**Applicator for slit cable wrap**

**Who needs it and why**
- People tidying the cables behind desks and televisions buy our slit cable wrap, then give up on pushing cables in through the slit by hand.
- We want a small hand tool, packed free with each length of wrap, that lays a whole bundle into the wrap in one pass.

**What it must work with**
- Our wrap: 20 mm outside, 17 mm bore, slit along its length.
- Bundles up to 17 mm thick, with both ends still plugged in. The tool goes on and comes off anywhere along the bundle.

**Use**
- One hand puts it on and takes it off, with less than 10 N of finger effort.
- Once on, it keeps hold of the bundle by itself, also after years in a drawer.
- Nothing in the cables' path may snag them.
- Indoor use; it is put on and taken off 500 times over its life.

**Strength**
- A hard squeeze of 60 N does no harm.
- Prising it with 20 N at the end farthest from the hand leaves no lasting mark.

**Size and mass**
- At rest, no more than 75 × 50 × 95 mm, to fit the bag with the wrap.
- No more than 25 g.

**Volume and cost**
- 200,000 a year.
- Factory cost under €0.40 each, tooling apart.

**Who makes it**
- We are a general household-goods maker with presswork, extrusion, moulding, die casting, wire and tube forming, machining and assembly. Toolmakers, platers, painters and suppliers of standard hardware are close by.

## Design

**Getting round cables that stay plugged in**

The tool has two jobs that meet at one point. It has to carry the bundle along a straight passage, and it has to spread the wrap's slit so that the wrap closes over the bundle where it leaves. That gives a Y: a tube for the cables, and a closed nose that enters the wrap and merges into the tube's tail. As the tool is drawn along, the wrap rides up the nose and shuts behind the tail.

Because the cables stay plugged in, the tube has to open sideways. The cheapest answer is a rigid tube with a permanent gap. The gap must pass 17 mm, so a 17 mm bundle leaves through it as easily as it entered. A one-piece tube that springs open is the next candidate. For a slit ring of 11 mm mean radius and 2 mm wall, a 17 mm gap strains the back by 17 × 2 / (3π × 11²) = 3.0%. ABS springs back fully from about 1.2%, so that tube no longer shuts after the first use.

So I split the whole Y along its middle plane and hinge the halves above the tube, with a handle on each half above the hinge. Pinching the handles opens the tube from below.

A single polypropylene moulding with a film hinge would save the joint. It would have to be moulded laid open, though, and the handles meet at about 65° of opening. Polypropylene is also much less stiff than ABS in handles that carry the stop load. Two separate shells it is, and since their outsides mirror each other, each needs its own mould.

**Passage and nose**

The bundle is never neatly combed, so I make the passage 20 mm at its narrowest, the tail. The mouth is 22.5 mm and leads in over 5 mm. With a 2 mm wall the tail is 24 mm outside. The tube is 64 mm long, and its inner lips are rounded.

The nose starts at 45° to the tube, with its tip 44 mm below the tube's axis. At 30° the nose's line would meet that axis 44 / tan 30° = 76 mm behind the tip, which is already past the 75 mm limit. The tip's radius is about 5 mm, so it finds a 17 mm bore easily. The nose is hollow. Taken as a cylinder 22 mm across and 30 mm long, a solid one weighs about 12 g, against 4 g for a 2 mm skin, and the difference would break the 25 g limit. A thick nose would also cool slowly and sink. A raised arrow on each flank shows which way the wrap travels.

**How far it opens**

The hinge axis lies 15 mm above the tube's axis, so the lower inner edge at the tail is 25 mm from it. A 17 mm gap needs 40° of opening. I take 48°, which gives 2 × 25 × sin 24° = 20.3 mm, so a loose bundle as thick as the passage goes in.

A post on the front handle ends the travel there. If the handle tips were the stop, the spring would be stretched too far, as shown below. The post stands about 9 mm off the handle, just behind the grip, so a hard pinch goes almost straight from one finger to the other. Prising is worse: 20 N at the nose tip, 59 mm below the hinge, puts 20 × 59 / 21.5 = 55 N on the post. Deep ribs lead that load down to the hinge, two on the front handle and one on the rear that passes between them.

**Shutting it**

A moulded spring would be free, but plastic held under strain for years relaxes. Steel it must be. A torsion spring round the hinge would turn the shells without pulling them together. An arch of wire over the top, with its ends pressing inward on the flanks, does both. Its ends lie 15.2 mm below the hinge and the lower seam about 26 mm below. Of 2.3 N, about 1.3 N therefore closes the seam and 1.0 N seats the hinge. The ends stay below the hinge throughout the stroke, so the tool always returns.

The wire is 1.2 mm music wire. Its ends are coiled eyes that turn in pockets on the shells, 31.6 mm between centres when shut and 41.2 mm when open. The arch is formed 3 mm narrower than it sits. Force rises from 2.3 N to 10 N, where the stress is 1,440 MPa, 0.66 of the wire's strength; I allow 0.7. With the handle tips as the stop, the eyes would stand 43.0 mm apart. The stress would be 1,440 × 14.4 / 12.6 = 1,650 MPa, which is too much.

**A hinge without a metal pin**

A steel hinge pin is one more piece to buy and fit, and closed holes for it would lie across the mould's draw and need slides. The cost aim rules that out. Instead, the front shell carries two 4.4 mm knuckles, one at each end of a 23 mm hinge, which sit in open cradles on the rear shell.

Something must also stop the shells from parting when they are pulled. Midway, a 3 mm moulded pin on the front shell snaps into a hook on the rear. A solid hook stout enough for the prising load is too stiff to lift over a pin, so I fork it. Its two prongs bend sideways, 0.4 mm each, past a barb at each end of the pin, and stay deep in the plane of the pull. With about 8 mm free and 1.7 mm at the root, the strain is 1.5 × 1.7 × 0.4 / 8² = 1.6%. I allow ABS 2.5% for a snap made once.

Two teeth in the upper seam, each lapping 2 mm into a notch along the inside of the wall, keep the shells flush. A web in the front half of the nose enters the rear half and lines up the tips.

**Moulding and forming**

At 200,000 a year, two injection moulds and an automatic wire former are easily justified. Both shells are black ABS from polished cavities, so they need no paint. Everything draws square to the split face. Upright walls have 1° of draft, or 3° where mould faces shut off; the tube's flat ends have none. The cradles wrap less than half round. The inside of the hook is formed through a window below it. Neither mould needs a slide.

The spring is coiled, bent and cut in one run, then stress-relieved, preset, nickel plated and baked. No finished part is bought in.

**Assembly**

The rear shell lies in a nest, split face up. The front shell is pressed on with an estimated 13 N until the prongs snap. One eye of the spring is threaded through the slots in both handles; the stacked turns are 3.3 mm wide and the slots 4.2 mm. That eye is set in its pocket, and the arch is spread until the other drops in. A few pinches check the return.

**Check against the brief**

- Bundle: met. The passage is 20 mm and the open gap 20.3 mm at the tail, where both are smallest.
- Wrap: to be tested. The tip enters the 17 mm bore, but how freely the slit spreads over the nose needs a moulded part.
- Finger effort: met. It peaks at about 30° of opening, at 7.8 N × 10.6 mm / 21.8 mm = 3.8 N before friction; at the stop it is 10 N × 7.5 mm / 23 mm = 3.3 N.
- Keeping hold of the bundle: met by the geometry, since the spring shuts the tool from any opening. After years in a drawer it is to be tested.
- No snagging: the teeth stay within the wall and the lips are rounded. The seam of moulded parts, the narrow gaps round the teeth, and the place where the passage opens into the hollow nose, are to be tested.
- 500 uses, or 1,000 openings: to be tested. The wire has little reserve at full opening, and I pay for the wide stroke with a modest 2.3 N when shut.
- 60 N squeeze: to be tested. The post takes about 60 × 23 / 21.5 = 64 N, nearly in line with the fingers. The stress at its root has yet to be worked out, and the post made thicker if that comes near yield.
- 20 N prising: missed. I estimate that the 2 mm tube wall begins to yield under the handles at about 13 N on the nose tip. At 20 N the hook's inside corners yield locally too. A thicker wall would cost mass and cooling time. Even so, the wall under the handles and the hook's inside corners must be strengthened to bear 20 N before the moulds are ordered. In plain bending the wall needs about 2 × √(20 / 13) = 2.5 mm. How far down the flank that thickness must run, and how the hook's corners can be eased while its prongs still spring past the barbs, has to be worked out; the model still lacks both reinforcements.
- Size: met, at 67 × 44 × 83 mm, with the spring as the widest part.
- Mass: met, at 20 g.
- Cost: not costed. Three pieces, moulds without slides, no paint and no separate hinge pin all serve it, but the shells, the plated spring and the assembly still have to be priced against the €0.40.

The outside may also sink slightly around the spring pockets and behind the post, where the plastic is thick.

design.py (build123d, millimetres) builds the pieces and their assembly, and ends with product, the parts list, where each made piece names the folder of its shop programs. Its other words: bodies: what moves as one, the first standing still; joins: how the copies of a body hold; joints: a tree, each at 0 in the pose drawn; flexible: thin and springy; stops: copies that meet at the end of a range; springs: their two ends; order: each copy with the way it comes from, and how far; show: about six seconds of the product at work; stands: false if it is held, hung or bolted down; in_place: wound, tied or threaded where it sits; yearly: how many are made in a year; spec: the ratings, loads, sizes and flows of such a product.

FILE: design.py
"""Applicator for 20 mm slit cable wrap: two moulded half shells, hinged between their handles and shut by a wire spring."""
from functools import cache
from math import comb, cos, radians, sin, tan

from build123d import *


# The tube lies along X with its mouth at x = 0. The shells meet at y = 0 and are drawn from their moulds along Y.
DRAFT, SHUT_DRAFT, EDGE_R = 1, 3, 0.4
WALL = 2
PLAY = 0.15

# Tube
TUBE_L, TUBE_D, TAIL_D = 64, 25, 24
BORE_D, LEAD_IN = 22.5, 5
RIM_D, RIM_L, RIM_BEVEL = 25.8, 1.8, 0.4
FRONT_TOOTH_X, REAR_TOOTH_X, TOOTH_L, NOTCH_L = 46, 56, 7, 7.6
TOOTH_T, TOOTH_REACH, TOOTH_PLAY, TOOTH_TAPER = 1, 2, 0.1, 3

# Nose: a loft of half ellipses, guided by Bezier curves from its round tip into the tail
TIP, NOSE_ANGLE, TIP_SPREAD, CROTCH_R = Vector(-1, 0, -44), 45, 9.3, 2.3
NOSE_ROWS = [  # control points: crest x, z; keel x, z; half width
    (1, -20.5, 19.5, -36.5, 11.6),
    (10.5, -6, 33.5, -29, 13),
    (23.5, 4.5, 44.5, -23.5, 13.1),
    (37.5, 10.5, 50, -17, 12.6),
    (51, 12, 54.5, -12, 12.1),
    (63, 10.5, 63, -11.7, 11.6),
]
NOSE_SECTIONS, TIP_START = 25, 0.1  # the first section lies a tenth of a step from the tip
WEB_AT, WEB_T, WEB_REACH = 14, 1, 3
ARROW_AT, ARROW_ANGLE, ARROW_H = (27.5, -20.5), 30, 0.3
ARROW_L, ARROW_W, HEAD_L, HEAD_W = 18, 7.4, 6, 11.4

# Handle
HANDLE_X, HANDLE_W, HANDLE_L, HANDLE_T = 13.4, 23, 26.8, 2
ROOT_Y, ROOT_Z, LEAN = 5.5, 11.3, 23
BEAD_R, BEAD_H = 1.4, 0.5
GRIP_AT, GRIP_PITCH, GRIP_COUNT, GRIP_L, GRIP_W, GRIP_H = 24.2, 1.2, 3, 17, 0.8, 0.25
SLOT_W, SLOT_TOP = 4.2, 31.4
RIB_PITCH, RIB_W, RIB_L, RIB_H = 17.6, 2, 22, 2
INNER_RIB_L, FRONT_RIB_H, REAR_RIB_H = 13, 3, 1.5  # a shorter rib each side of the slot
SPINE_Z, SPINE_TOP, SPINE_TOP_H, CHEEK_GAP = 20, 24, 2.5, 0.4  # deep ribs from the hinge up to the stop
FRONT_SPINE_PITCH, FRONT_SPINE_W, REAR_SPINE_AT, REAR_SPINE_W = 14.6, 1.4, 4.9, 1.8  # the rear one passes between the front pair
OPENING = 48  # the lower seam then gapes 20.3 or more, and takes a bundle as thick as the passage
STOP_Z, STOP_W, STOP_T, GUSSET_H, GUSSET_ANGLE = 37, 5, 1.1, 1.5, 9
TIE_BACK, TIE_DROP = 11, 3  # a cross rib under the post leads its load to the front spines

# Hinge: two knuckles in open cradles bear the spring's load; between them a barbed pin snaps behind a forked hook
HINGE_Z, LAND_Z, KNUCKLE_D, KNUCKLE_FLAT, CRADLE_TOP, LIP_ANGLE = 15, 12.55, 4.4, 1.9, 2.5, 44
KNUCKLE_W, CHEEK_W = 2, 2
PIN_D, CATCH, BARB_LEAD = 3, 0.4, 25
HOOK_L, HOOK_H, HOOK_LEAD, PRONG_GAP, BRIDGE_AT = 4.2, 7.5, 15, 1.3, 12
POST_Y, POST_H, POST_W, POST_PITCH = 1.9, 6.4, 1.4, 8.6

# Spring seats
SEAT_Z, SEAT_Y, SEAT_W, SEAT_H, SEAT_R = -0.2, 14.7, 6.6, 7.8, 0.8
STEP_Y, STEP_W, STEP_H = 12.8, 6, 5.6
POCKET_W, POCKET_Y = 4, 12.7

# Spring: music wire. It presses with 2.3 N shut and 10 N open, where it reaches 1440 MPa, 0.66 of its strength.
WIRE_D, EYE_R, EYE_TURNS, EYE_PITCH = 1.2, 2.5, 1.6, 1.3
CROWN_R, CROWN_ANGLE, SHOULDER_R, SHOULDER_ANGLE = 29.5, 28, 14, 83
CROWN_FREE, SHOULDER_FREE = 4, 2.5  # degrees that the arch is bent tighter than it sits

SLOPE = tan(radians(DRAFT))
REACH, EMBED = 20, 1  # from the seam to beyond a shell; how far a feature's root is sunk into the wall
# The front handle's own axes: x inward from its outer face, y up from its root.
HANDLE = Plane((0, -ROOT_Y, ROOT_Z), x_dir=(0, cos(radians(LEAN)), sin(radians(LEAN))), z_dir=(1, 0, 0))
BEAD = (BEAD_R - BEAD_H, HANDLE_L)
GRIP = HANDLE.from_local_coords((0, GRIP_AT))
HOOK_W, HOOK_R, CHEEKS_W = SLOT_W - 2 * PLAY, PIN_D / 2 + PLAY, SLOT_W + 2 * CHEEK_W
AHEAD = Vector(1, 0, 0).rotate(Axis.Y, -NOSE_ANGLE)  # from the tip along the nose
EYE_Y = POCKET_Y + WIRE_D / 2 + EYE_R
ARCH_X = HANDLE_X + EYE_TURNS * EYE_PITCH / 2
LEG_ANGLE = radians(CROWN_ANGLE + SHOULDER_ANGLE)
LEG = Vector(0, -cos(LEG_ANGLE), -sin(LEG_ANGLE))  # the way that the front leg runs into its eye
FOOT = Vector(0, -EYE_Y, 0) + Vector(0, LEG.Z, -LEG.Y) * EYE_R
LEG_L = ((CROWN_R - SHOULDER_R) * sin(radians(CROWN_ANGLE)) + SHOULDER_R * sin(LEG_ANGLE) + FOOT.Y) / LEG.Y


@cache
def nose(inset):
    """The front half of the nose, inset from its skin."""
    tip, spread = TIP + AHEAD * inset, AHEAD.rotate(Axis.Y, -90) * (TIP_SPREAD - inset)
    net = [(tip, Vector(), Vector()), (tip, spread, Vector(0, spread.length, 0))]  # centre, half height, half width
    for x0, z0, x1, z1, half in NOSE_ROWS:
        up = Vector(x0 - x1, 0, z0 - z1) / 2
        net.append((Vector(x1, 0, z1) + up, up - up.normalized() * inset, Vector(0, half - inset, 0)))
    n = len(net) - 1
    with BuildPart() as part:
        for i in range(NOSE_SECTIONS):
            t = (i + TIP_START) / (NOSE_SECTIONS - 1 + TIP_START)
            centre, up, side = (sum((v * comb(n, k) * t**k * (1 - t) ** (n - k) for k, v in enumerate(guide)), Vector()) for guide in zip(*net))
            with BuildSketch(Plane(centre, x_dir=up, z_dir=side.cross(up))):
                with BuildLine():
                    arc = EllipticalCenterArc((0, 0), up.length, side.length, start_angle=0, arc_size=180)
                    Line(arc @ 1, arc @ 0)
                make_face()
        loft()
    return part.part


def blended(tube, inset):
    """The front half of the Y: the tube's outline, revolved and blended into the nose."""
    with BuildPart() as part:
        revolve(tube.face(), Axis.X.reverse(), 180)
        add(nose(inset))
        valley = [e for e in part.edges().filter_by(GeomType.BSPLINE) if e.center().Y < -WALL and e.center().X > 0]
        fillet(valley, CROTCH_R + inset)
    return part.part


def skin():
    """The outside of the Y, with the rim at its mouth."""
    with BuildSketch(Plane.XZ) as tube:
        Polygon((0, 0), (TUBE_L, 0), (TUBE_L, -TAIL_D / 2), (RIM_L, -TUBE_D / 2), (RIM_L - RIM_BEVEL, -RIM_D / 2), (0, -RIM_D / 2), align=None)
        ends = tube.vertices().group_by(Axis.X)
        fillet([end.sort_by(Axis.Y)[0] for end in (ends[0], ends[-1])], EDGE_R)
    return blended(tube.sketch, 0)


def room():
    # The cable passage, with a lead-in at the mouth; the nose is hollow and opens into it
    with BuildSketch(Plane.XZ) as tube:
        Polygon((0, 0), (TUBE_L, 0), (TUBE_L, WALL - TAIL_D / 2), (LEAD_IN, WALL - TUBE_D / 2), (0, -BORE_D / 2), align=None)
    return blended(tube.sketch, WALL)


def band(width, draft=DRAFT, x=HANDLE_X):
    """An upright prism, that wide at the seam. It narrows toward the front for the cavity, or by a negative draft toward the rear for the core."""
    lean = REACH * tan(radians(draft))
    with BuildPart() as part:
        with BuildSketch(), Locations((x, 0)):
            Polygon((lean - width / 2, -REACH), (width / 2 - lean, -REACH), (width / 2 + lean, REACH), (-width / 2 - lean, REACH), align=None)
        extrude(amount=3 * REACH, both=True)
    return part.part


def across(profile, width, draft=DRAFT, x=HANDLE_X):
    """A side profile, drawn along the hinge over that width."""
    with BuildPart() as part:
        extrude(Plane.YZ * profile, TUBE_L, dir=(1, 0, 0))
        add(band(width, draft, x), mode=Mode.INTERSECT)
    return part.part


def support(top, y=0):
    """A profile from the seam, or from y, into the handle, that reaches so far above the hinge axis."""
    back = HANDLE.from_local_coords((HANDLE_T / 2, (HINGE_Z + top - ROOT_Z) / cos(radians(LEAN))))
    foot = HANDLE.from_local_coords((HANDLE_T / 2, -EMBED / 2))
    with BuildSketch() as sketch:
        Polygon((y, HINGE_Z + top), (back.Y, HINGE_Z + top + (y - back.Y) * tan(radians(SHUT_DRAFT))), (foot.Y, foot.Z), (y, foot.Z), align=None)
    return sketch.sketch


def rib(length, height):
    """The profile of the handle at a stiffening rib."""
    with BuildSketch() as sketch, Locations(Location((-ROOT_Y, ROOT_Z), LEAN)):
        Polygon((0, -EMBED), (HANDLE_T + height, -EMBED), (HANDLE_T, length), (HANDLE_T, GRIP_AT), (0, GRIP_AT), align=None)
    return sketch.sketch


def spine(width, offset):
    # A deep rib from the land up past the stop, so far from the slot's middle; it carries the stop's load into the hinge
    corners = ((HANDLE_T + SPINE_TOP_H, SPINE_TOP), (HANDLE_T, HANDLE_L), (HANDLE_T / 2, HANDLE_L), (HANDLE_T / 2, -EMBED / 2))
    back = [(p.Y, p.Z) for p in map(HANDLE.from_local_coords, corners)]
    with BuildSketch() as side:
        Polygon((0, ROOT_Z), (0, SPINE_Z), *back, align=None)
    return across(side.sketch, width, -DRAFT, HANDLE_X + offset)


def slot():
    """The window for the spring, from the tube up through the handle."""
    with BuildPart() as part:
        with BuildSketch(Plane.XZ), Locations((HANDLE_X, 0)):
            Rectangle(SLOT_W, SLOT_TOP, align=(Align.CENTER, Align.MIN))
        extrude(amount=REACH, taper=-DRAFT)
    return part.part


def handle(inner_rib_h):
    """The front handle, before its slot is cut."""
    with BuildPart() as part:
        with BuildSketch(HANDLE):
            with Locations(BEAD):
                Circle(BEAD_R)
            split(bisect_by=Plane.YZ.offset(HANDLE_T), keep=Keep.BOTTOM)
            with Locations((0, -EMBED)):
                Rectangle(HANDLE_T, HANDLE_L + EMBED, align=Align.MIN)
        extrude(amount=TUBE_L)
        add(band(HANDLE_W), mode=Mode.INTERSECT)
        first, *_, last = part.faces().sort_by(Axis.X)
        inner, root = part.faces().sort_by(Axis((0, 0, 0), HANDLE.x_dir))[-1], part.faces().sort_by(Axis.Z)[0]
        fillet(first.edges() + last.edges() - inner.edges() - root.edges(), EDGE_R)
        with BuildPart() as grips:  # round-ended, and shallow enough to draw
            with BuildSketch(HANDLE.offset(HANDLE_X)):
                r = (GRIP_W**2 / 4 + GRIP_H**2) / (2 * GRIP_H)
                with Locations((r - GRIP_H, GRIP_AT)), GridLocations(0, GRIP_PITCH, 1, GRIP_COUNT):
                    Circle(r)
            extrude(amount=GRIP_L / 2, both=True)
            fillet(grips.edges().filter_by(GeomType.CIRCLE), EDGE_R)
        add([across(rib(RIB_L, RIB_H), RIB_W, -DRAFT, HANDLE_X + way * RIB_PITCH / 2) for way in (-1, 1)])
        add(across(rib(INNER_RIB_L, inner_rib_h), CHEEKS_W, -DRAFT))
        add(across(support(LAND_Z - HINGE_Z), HANDLE_W))  # a land fills the undercut between handle and seam
    return part.part


def arrow():
    """Raised on the flank; it points the way that the wrap travels."""
    with BuildPart() as part:
        with BuildSketch(Plane.XZ), Locations(Location(ARROW_AT, ARROW_ANGLE)):
            neck = ARROW_L - HEAD_L
            Polygon((0, -ARROW_W / 2), (neck, -ARROW_W / 2), (neck, -HEAD_W / 2), (ARROW_L, 0),
                    (neck, HEAD_W / 2), (neck, ARROW_W / 2), (0, ARROW_W / 2), align=None)
        extrude(amount=REACH)
        add(Pos(Y=-ARROW_H) * nose(0), mode=Mode.INTERSECT)
    return part.part


def seat():
    """The block for the spring's eye, with a lower step above it."""
    base = Plane.XZ.offset(BORE_D / 2 - EMBED)
    with BuildPart() as part:
        for z, y, width, height in ((SEAT_Z, SEAT_Y, SEAT_W, SEAT_H), (SEAT_Z + STEP_H / 2, STEP_Y, STEP_W, STEP_H)):
            with BuildPart():
                with BuildSketch(base), Locations((HANDLE_X, z)):
                    RectangleRounded(width, height, SEAT_R)
                block = extrude(amount=y + base.origin.Y, taper=DRAFT)
                fillet(block.edges().group_by(Axis.Y)[0], EDGE_R)
    return part.part


@cache
def half_shell():
    """The front half of the Y, with its arrow and spring seat."""
    with BuildSketch() as pocket, Locations((-EYE_Y - PLAY, SEAT_Z)):  # for the spring's eye
        Circle(EYE_R + WIRE_D / 2 + PLAY)
    with BuildPart() as part:
        add(skin())
        add(arrow())
        add(seat())
        fillet(part.edges(Select.NEW), EDGE_R)
        add(across(pocket.sketch, POCKET_W - 2 * POCKET_Y * SLOPE, -DRAFT), mode=Mode.SUBTRACT)
        add(room(), mode=Mode.SUBTRACT)
        arcs = part.edges().filter_by(GeomType.CIRCLE).filter_by(lambda e: e.radius > WALL)
        lips = [arcs.filter_by_position(Axis.X, x - PLAY, x + PLAY).sort_by(SortBy.RADIUS)[0] for x in (0, TUBE_L)]
        fillet(lips, EDGE_R)  # where the cables run in and out
    return part.part


def toothed(tooth_x, notch_x):
    top = lambda x: (TUBE_D + (TAIL_D - TUBE_D) * (x - TOOTH_L) / TUBE_L) / 2 - WALL + TOOTH_T
    with BuildPart() as part:
        add(half_shell())
        with BuildSketch(Plane.XZ), Locations((tooth_x, top(tooth_x))):
            Rectangle(TOOTH_L, TOOTH_T, align=(Align.CENTER, Align.MAX))
        extrude(amount=-TOOTH_REACH, taper=TOOTH_TAPER)
        with BuildSketch(Plane.XZ), Locations((notch_x, top(notch_x) + TOOTH_PLAY)):
            Rectangle(NOTCH_L, WALL, align=(Align.CENTER, Align.MAX))
        extrude(amount=TOOTH_REACH + PLAY, taper=TOOTH_TAPER, mode=Mode.SUBTRACT)
    return part.part


def nose_web():
    # Reaches into the rear shell's hollow and brings the halves of the nose into line as they shut
    with BuildPart() as part:
        with BuildSketch(Plane(TIP + AHEAD * WEB_AT + (0, WEB_REACH, 0), x_dir=AHEAD, z_dir=(0, -1, 0))):
            Rectangle(WEB_T, 2 * REACH)
        extrude(amount=REACH, taper=-DRAFT)
        add(nose(WALL / 2) + nose(WALL + PLAY).mirror(Plane.XZ), mode=Mode.INTERSECT)
    return part.part


def stop():
    # A gusseted post behind the grip meets the rear handle before the spring is overstrained
    under, face = STOP_Z - STOP_T, HANDLE.from_local_coords((HANDLE_T, 0))
    rear = Plane((0, -face.Y, face.Z - HINGE_Z), z_dir=Vector(0, -1, 0).rotate(Axis.X, -LEAN))  # its inner face, from the hinge
    rear = Plane(Pos(Z=HINGE_Z) * Rot(X=OPENING) * rear.location)
    end = rear.intersect(Axis((0, 0, under), (0, 1, 0))).Y
    with BuildSketch() as flange:
        Polygon((EMBED, STOP_Z), (-REACH, STOP_Z + REACH * SLOPE), (-REACH, under - REACH * SLOPE), (EMBED, under), align=None)
    with BuildSketch() as gusset:
        Polygon((end - GUSSET_H, under - GUSSET_H), (end, under + STOP_T / 2), (-REACH, under + STOP_T / 2),
                (-REACH, under - GUSSET_H - REACH * tan(radians(GUSSET_ANGLE))), align=None)
    with BuildPart() as part:
        add([across(flange.sketch, STOP_W, -DRAFT), across(gusset.sketch, STOP_T, -DRAFT)])
        add(across(Pos(-TIE_BACK, -TIE_DROP) * flange.sketch, FRONT_SPINE_PITCH, -DRAFT))
        split(bisect_by=Plane(face, z_dir=HANDLE.x_dir).offset(-EMBED))
        split(bisect_by=rear)
    return part.part


def hook_window():
    # The mould reaches through here to form the inside of the hook
    with BuildSketch() as window:
        Polygon((-REACH, 0), (0, 0), (0, LAND_Z), (HOOK_R, HINGE_Z), (0, HINGE_Z + HOOK_R),
                (-REACH, HINGE_Z + HOOK_R + REACH * tan(radians(SHUT_DRAFT))), align=None)
        with Locations((0, HINGE_Z)):
            Circle(HOOK_R)
    return across(window.sketch, HOOK_W, -SHUT_DRAFT)


def hook():
    # Two prongs on a bridge across the slot: thin, to spring together past the pin's barbs, and deep, to bear its pull
    lead = (HOOK_L - HOOK_R) * tan(radians(HOOK_LEAD))
    with BuildSketch() as side:
        with BuildLine(Pos(Y=HINGE_Z)):
            back = EllipticalCenterArc((-POST_Y, lead), POST_Y + HOOK_L, HOOK_H - lead, start_angle=0, arc_size=90)
            Polyline(back @ 0, (HOOK_R, 0), (-POST_Y, 0), back @ 1)
        make_face()
        add(support(HOOK_H, -POST_Y))
    with BuildPart() as part:
        add(across(side.sketch, HOOK_W, -SHUT_DRAFT))
        add([band(PRONG_GAP), hook_window()], mode=Mode.SUBTRACT)
    return part.part


def post(offset):
    # Stands clear of the prongs, so far from the slot's middle, and leads their load from the bridge into the tube
    corners = ((HANDLE_T, INNER_RIB_L), (HANDLE_T / 2, INNER_RIB_L), (HANDLE_T / 2, -EMBED / 2))
    back = [(p.Y, p.Z) for p in map(HANDLE.from_local_coords, corners)]
    with BuildSketch() as side:
        Polygon((-POST_Y, ROOT_Z), (-POST_Y, HINGE_Z + POST_H), *back, align=None)
    return across(side.sketch, POST_W, -DRAFT, HANDLE_X + offset)


def pin():
    # Its flat passes under the prongs. Its round ends are the barbs, whose ramps press the prongs together
    barb_gap = HOOK_W - 2 * (HOOK_R * tan(radians(SHUT_DRAFT)) + CATCH)
    with BuildSketch() as rod, Locations((0, HINGE_Z)):
        Circle(PIN_D / 2)
    with BuildSketch() as flatted:
        add(rod.sketch)
        for tilt in (-DRAFT, DRAFT):
            split(bisect_by=Plane((0, HINGE_Z - PLAY), z_dir=(tan(radians(tilt)), 1, 0)), keep=Keep.BOTTOM)
    with BuildPart() as part:
        add(across(rod.sketch, CHEEKS_W, -DRAFT))
        for depth, angle in ((PIN_D, DRAFT), (-PIN_D, BARB_LEAD)):
            with BuildSketch(Plane.XZ), Locations((HANDLE_X, HINGE_Z)):
                Rectangle(barb_gap, 2 * PIN_D)
            extrude(amount=depth, taper=-angle, mode=Mode.SUBTRACT)
        add(across(flatted.sketch, CHEEKS_W, -DRAFT))
    return part.part


def make_front_shell():
    with BuildSketch() as knuckle:  # flat on top, to pass the cradle's lip
        with Locations((0, HINGE_Z)):
            Circle(KNUCKLE_D / 2)
        split(bisect_by=Plane((0, HINGE_Z + KNUCKLE_FLAT), z_dir=(SLOPE, 1, 0)), keep=Keep.BOTTOM)
        add(support(KNUCKLE_FLAT))
    with BuildPart() as part:
        add(across(knuckle.sketch, HANDLE_W))
        add(band(HANDLE_W, -DRAFT), mode=Mode.INTERSECT)  # the mould's parting crosses the knuckles' ends
        add(band(HANDLE_W - 2 * KNUCKLE_W), mode=Mode.SUBTRACT)
        add([handle(FRONT_RIB_H), stop()])
        add([spine(FRONT_SPINE_W, way * FRONT_SPINE_PITCH / 2) for way in (-1, 1)])
        add(across(support(KNUCKLE_FLAT), CHEEKS_W, -DRAFT))  # cheeks carry the pin and hold the hook lengthwise
        add(slot(), mode=Mode.SUBTRACT)
        add(pin())
        add([toothed(FRONT_TOOTH_X, REAR_TOOTH_X), nose_web()])
    return part.part


def make_rear_shell():
    with BuildSketch() as cradle:  # the knuckle bears on its floor, and has play above and below
        add(support(CRADLE_TOP))
        with Locations((PLAY, HINGE_Z)):
            Circle(KNUCKLE_D / 2 + PLAY, mode=Mode.SUBTRACT)
        with Locations((-(KNUCKLE_D / 2 + PLAY) * cos(radians(LIP_ANGLE)), HINGE_Z)):
            Rectangle(KNUCKLE_D, KNUCKLE_D, align=Align.MIN, mode=Mode.SUBTRACT)
    with BuildSketch() as cheek_room, Locations((-POST_Y, HINGE_Z)):  # the front cheeks swing here, beside the spine
        Rectangle(REACH, REACH, align=(Align.MIN, Align.CENTER))
    with BuildPart() as upper_slot:  # it ends on the hook's bridge
        add(slot())
        split(bisect_by=Plane(HANDLE.from_local_coords((0, BRIDGE_AT)), z_dir=HANDLE.y_dir))
    with BuildPart() as part:
        add(across(cradle.sketch, HANDLE_W))
        add(band(HANDLE_W - 2 * KNUCKLE_W), mode=Mode.SUBTRACT)
        add(spine(REAR_SPINE_W, REAR_SPINE_AT))
        add(across(cheek_room.sketch, CHEEKS_W + 2 * CHEEK_GAP), mode=Mode.SUBTRACT)
        add([handle(REAR_RIB_H), post(-POST_PITCH / 2), post(POST_PITCH / 2)])
        add(hook())
        fillet(part.edges(Select.NEW).filter_by(lambda e: e.length > PIN_D), EDGE_R)  # the prongs' roots
        add([upper_slot.part, hook_window()], mode=Mode.SUBTRACT)
        add(toothed(REAR_TOOTH_X, FRONT_TOOTH_X))
        mirror(about=Plane.XZ, mode=Mode.REPLACE)
    return part.part


def make_spring():
    """An arch with a coiled eye at each end. The origin lies in the arch's plane, midway between the eyes."""
    centre, knee = Vector(0, -EYE_Y, 0), FOOT - LEG * LEG_L
    with BuildPart() as part:
        with BuildLine(Plane.YZ) as arch:
            leg = Line((FOOT.Y, FOOT.Z), (knee.Y, knee.Z))
            shoulder = JernArc(leg @ 1, leg % 1, SHOULDER_R, -SHOULDER_ANGLE)
            JernArc(shoulder @ 1, shoulder % 1, CROWN_R, -CROWN_ANGLE)
        with BuildSketch(Plane(FOOT, z_dir=LEG)) as wire:
            Circle(WIRE_D / 2)
        sweep(path=arch.wire())
        eye = Edge.make_helix(EYE_PITCH, EYE_TURNS * EYE_PITCH, EYE_R, lefthand=True)
        sweep(wire.sketch, Plane(centre, x_dir=FOOT - centre, z_dir=(-1, 0, 0)) * eye, is_frenet=True)
        mirror(about=Plane.XZ)
    return part.part


AXIS_Z = 45.4  # the tube's axis above the lowest point of the nose

if __name__ == "__main__":
    assembly = Compound(children=[
        Location((0, 0, AXIS_Z)) * make_rear_shell(),  # Rear shell-1
        Location((0, 0, AXIS_Z)) * make_front_shell(),  # Front shell-1
        Location((ARCH_X, 0, AXIS_Z + SEAT_Z)) * make_spring(),  # Spring-1
    ])

product = {
    "name": "Cable wrap applicator",
    "yearly": 200000,
    "pieces": {
        "Rear shell": {"folder": "rear_shell", "material": "ABS", "finish": "black plastic"},
        "Front shell": {"folder": "front_shell", "material": "ABS", "finish": "black plastic"},
        "Spring": {"folder": "spring", "material": "spring steel", "finish": "nickel", "flexible": True},
    },
    "bodies": {"rear": ["Rear shell-1", "Spring-1"], "front": ["Front shell-1"]},
    "joins": [["Front shell-1", "Rear shell-1", "snap"]],  # the pin's barbs behind the hook's prongs
    "joints": [{"name": "pinch", "type": "hinge", "on": "rear", "moves": "front", "at": [HANDLE_X, 0, AXIS_Z + HINGE_Z],
                "axis": [-1, 0, 0], "range": [0, OPENING]}],
    "stops": [{"joint": "pinch", "at": at, "between": ["Front shell-1", "Rear shell-1"]} for at in (0, OPENING)],
    # The arch is the spring; its ends are the centres of the eyes, which turn in their pockets and are not wound
    "springs": [{"copy": "Spring-1", "from": ["rear", [HANDLE_X, EYE_Y, AXIS_Z + SEAT_Z]], "to": ["front", [HANDLE_X, -EYE_Y, AXIS_Z + SEAT_Z]]}],
    "order": [
        {"put": ["Rear shell-1"]},
        {"put": ["Front shell-1"], "from": [0, -1, 0], "travel": REACH},
        {"put": ["Spring-1"], "in_place": "threaded"},  # through both slots, then spread until its eyes drop into the pockets
    ],
    "show": [{"move": {"pinch": OPENING}, "seconds": 1.8}, {"move": {"pinch": 0}, "seconds": 1.2}] * 2,
    "stands": False,
    "spec": {"size": [67, 44, 83], "grams": 20, "loads": [
        {"on": "Front shell-1", "newtons": 60, "way": [0, 1, 0], "at": [HANDLE_X, GRIP.Y, AXIS_Z + GRIP.Z]},  # a full pinch
        {"joint": "pinch", "newtons": 20},  # a shell forced against the stop
    ]},
}
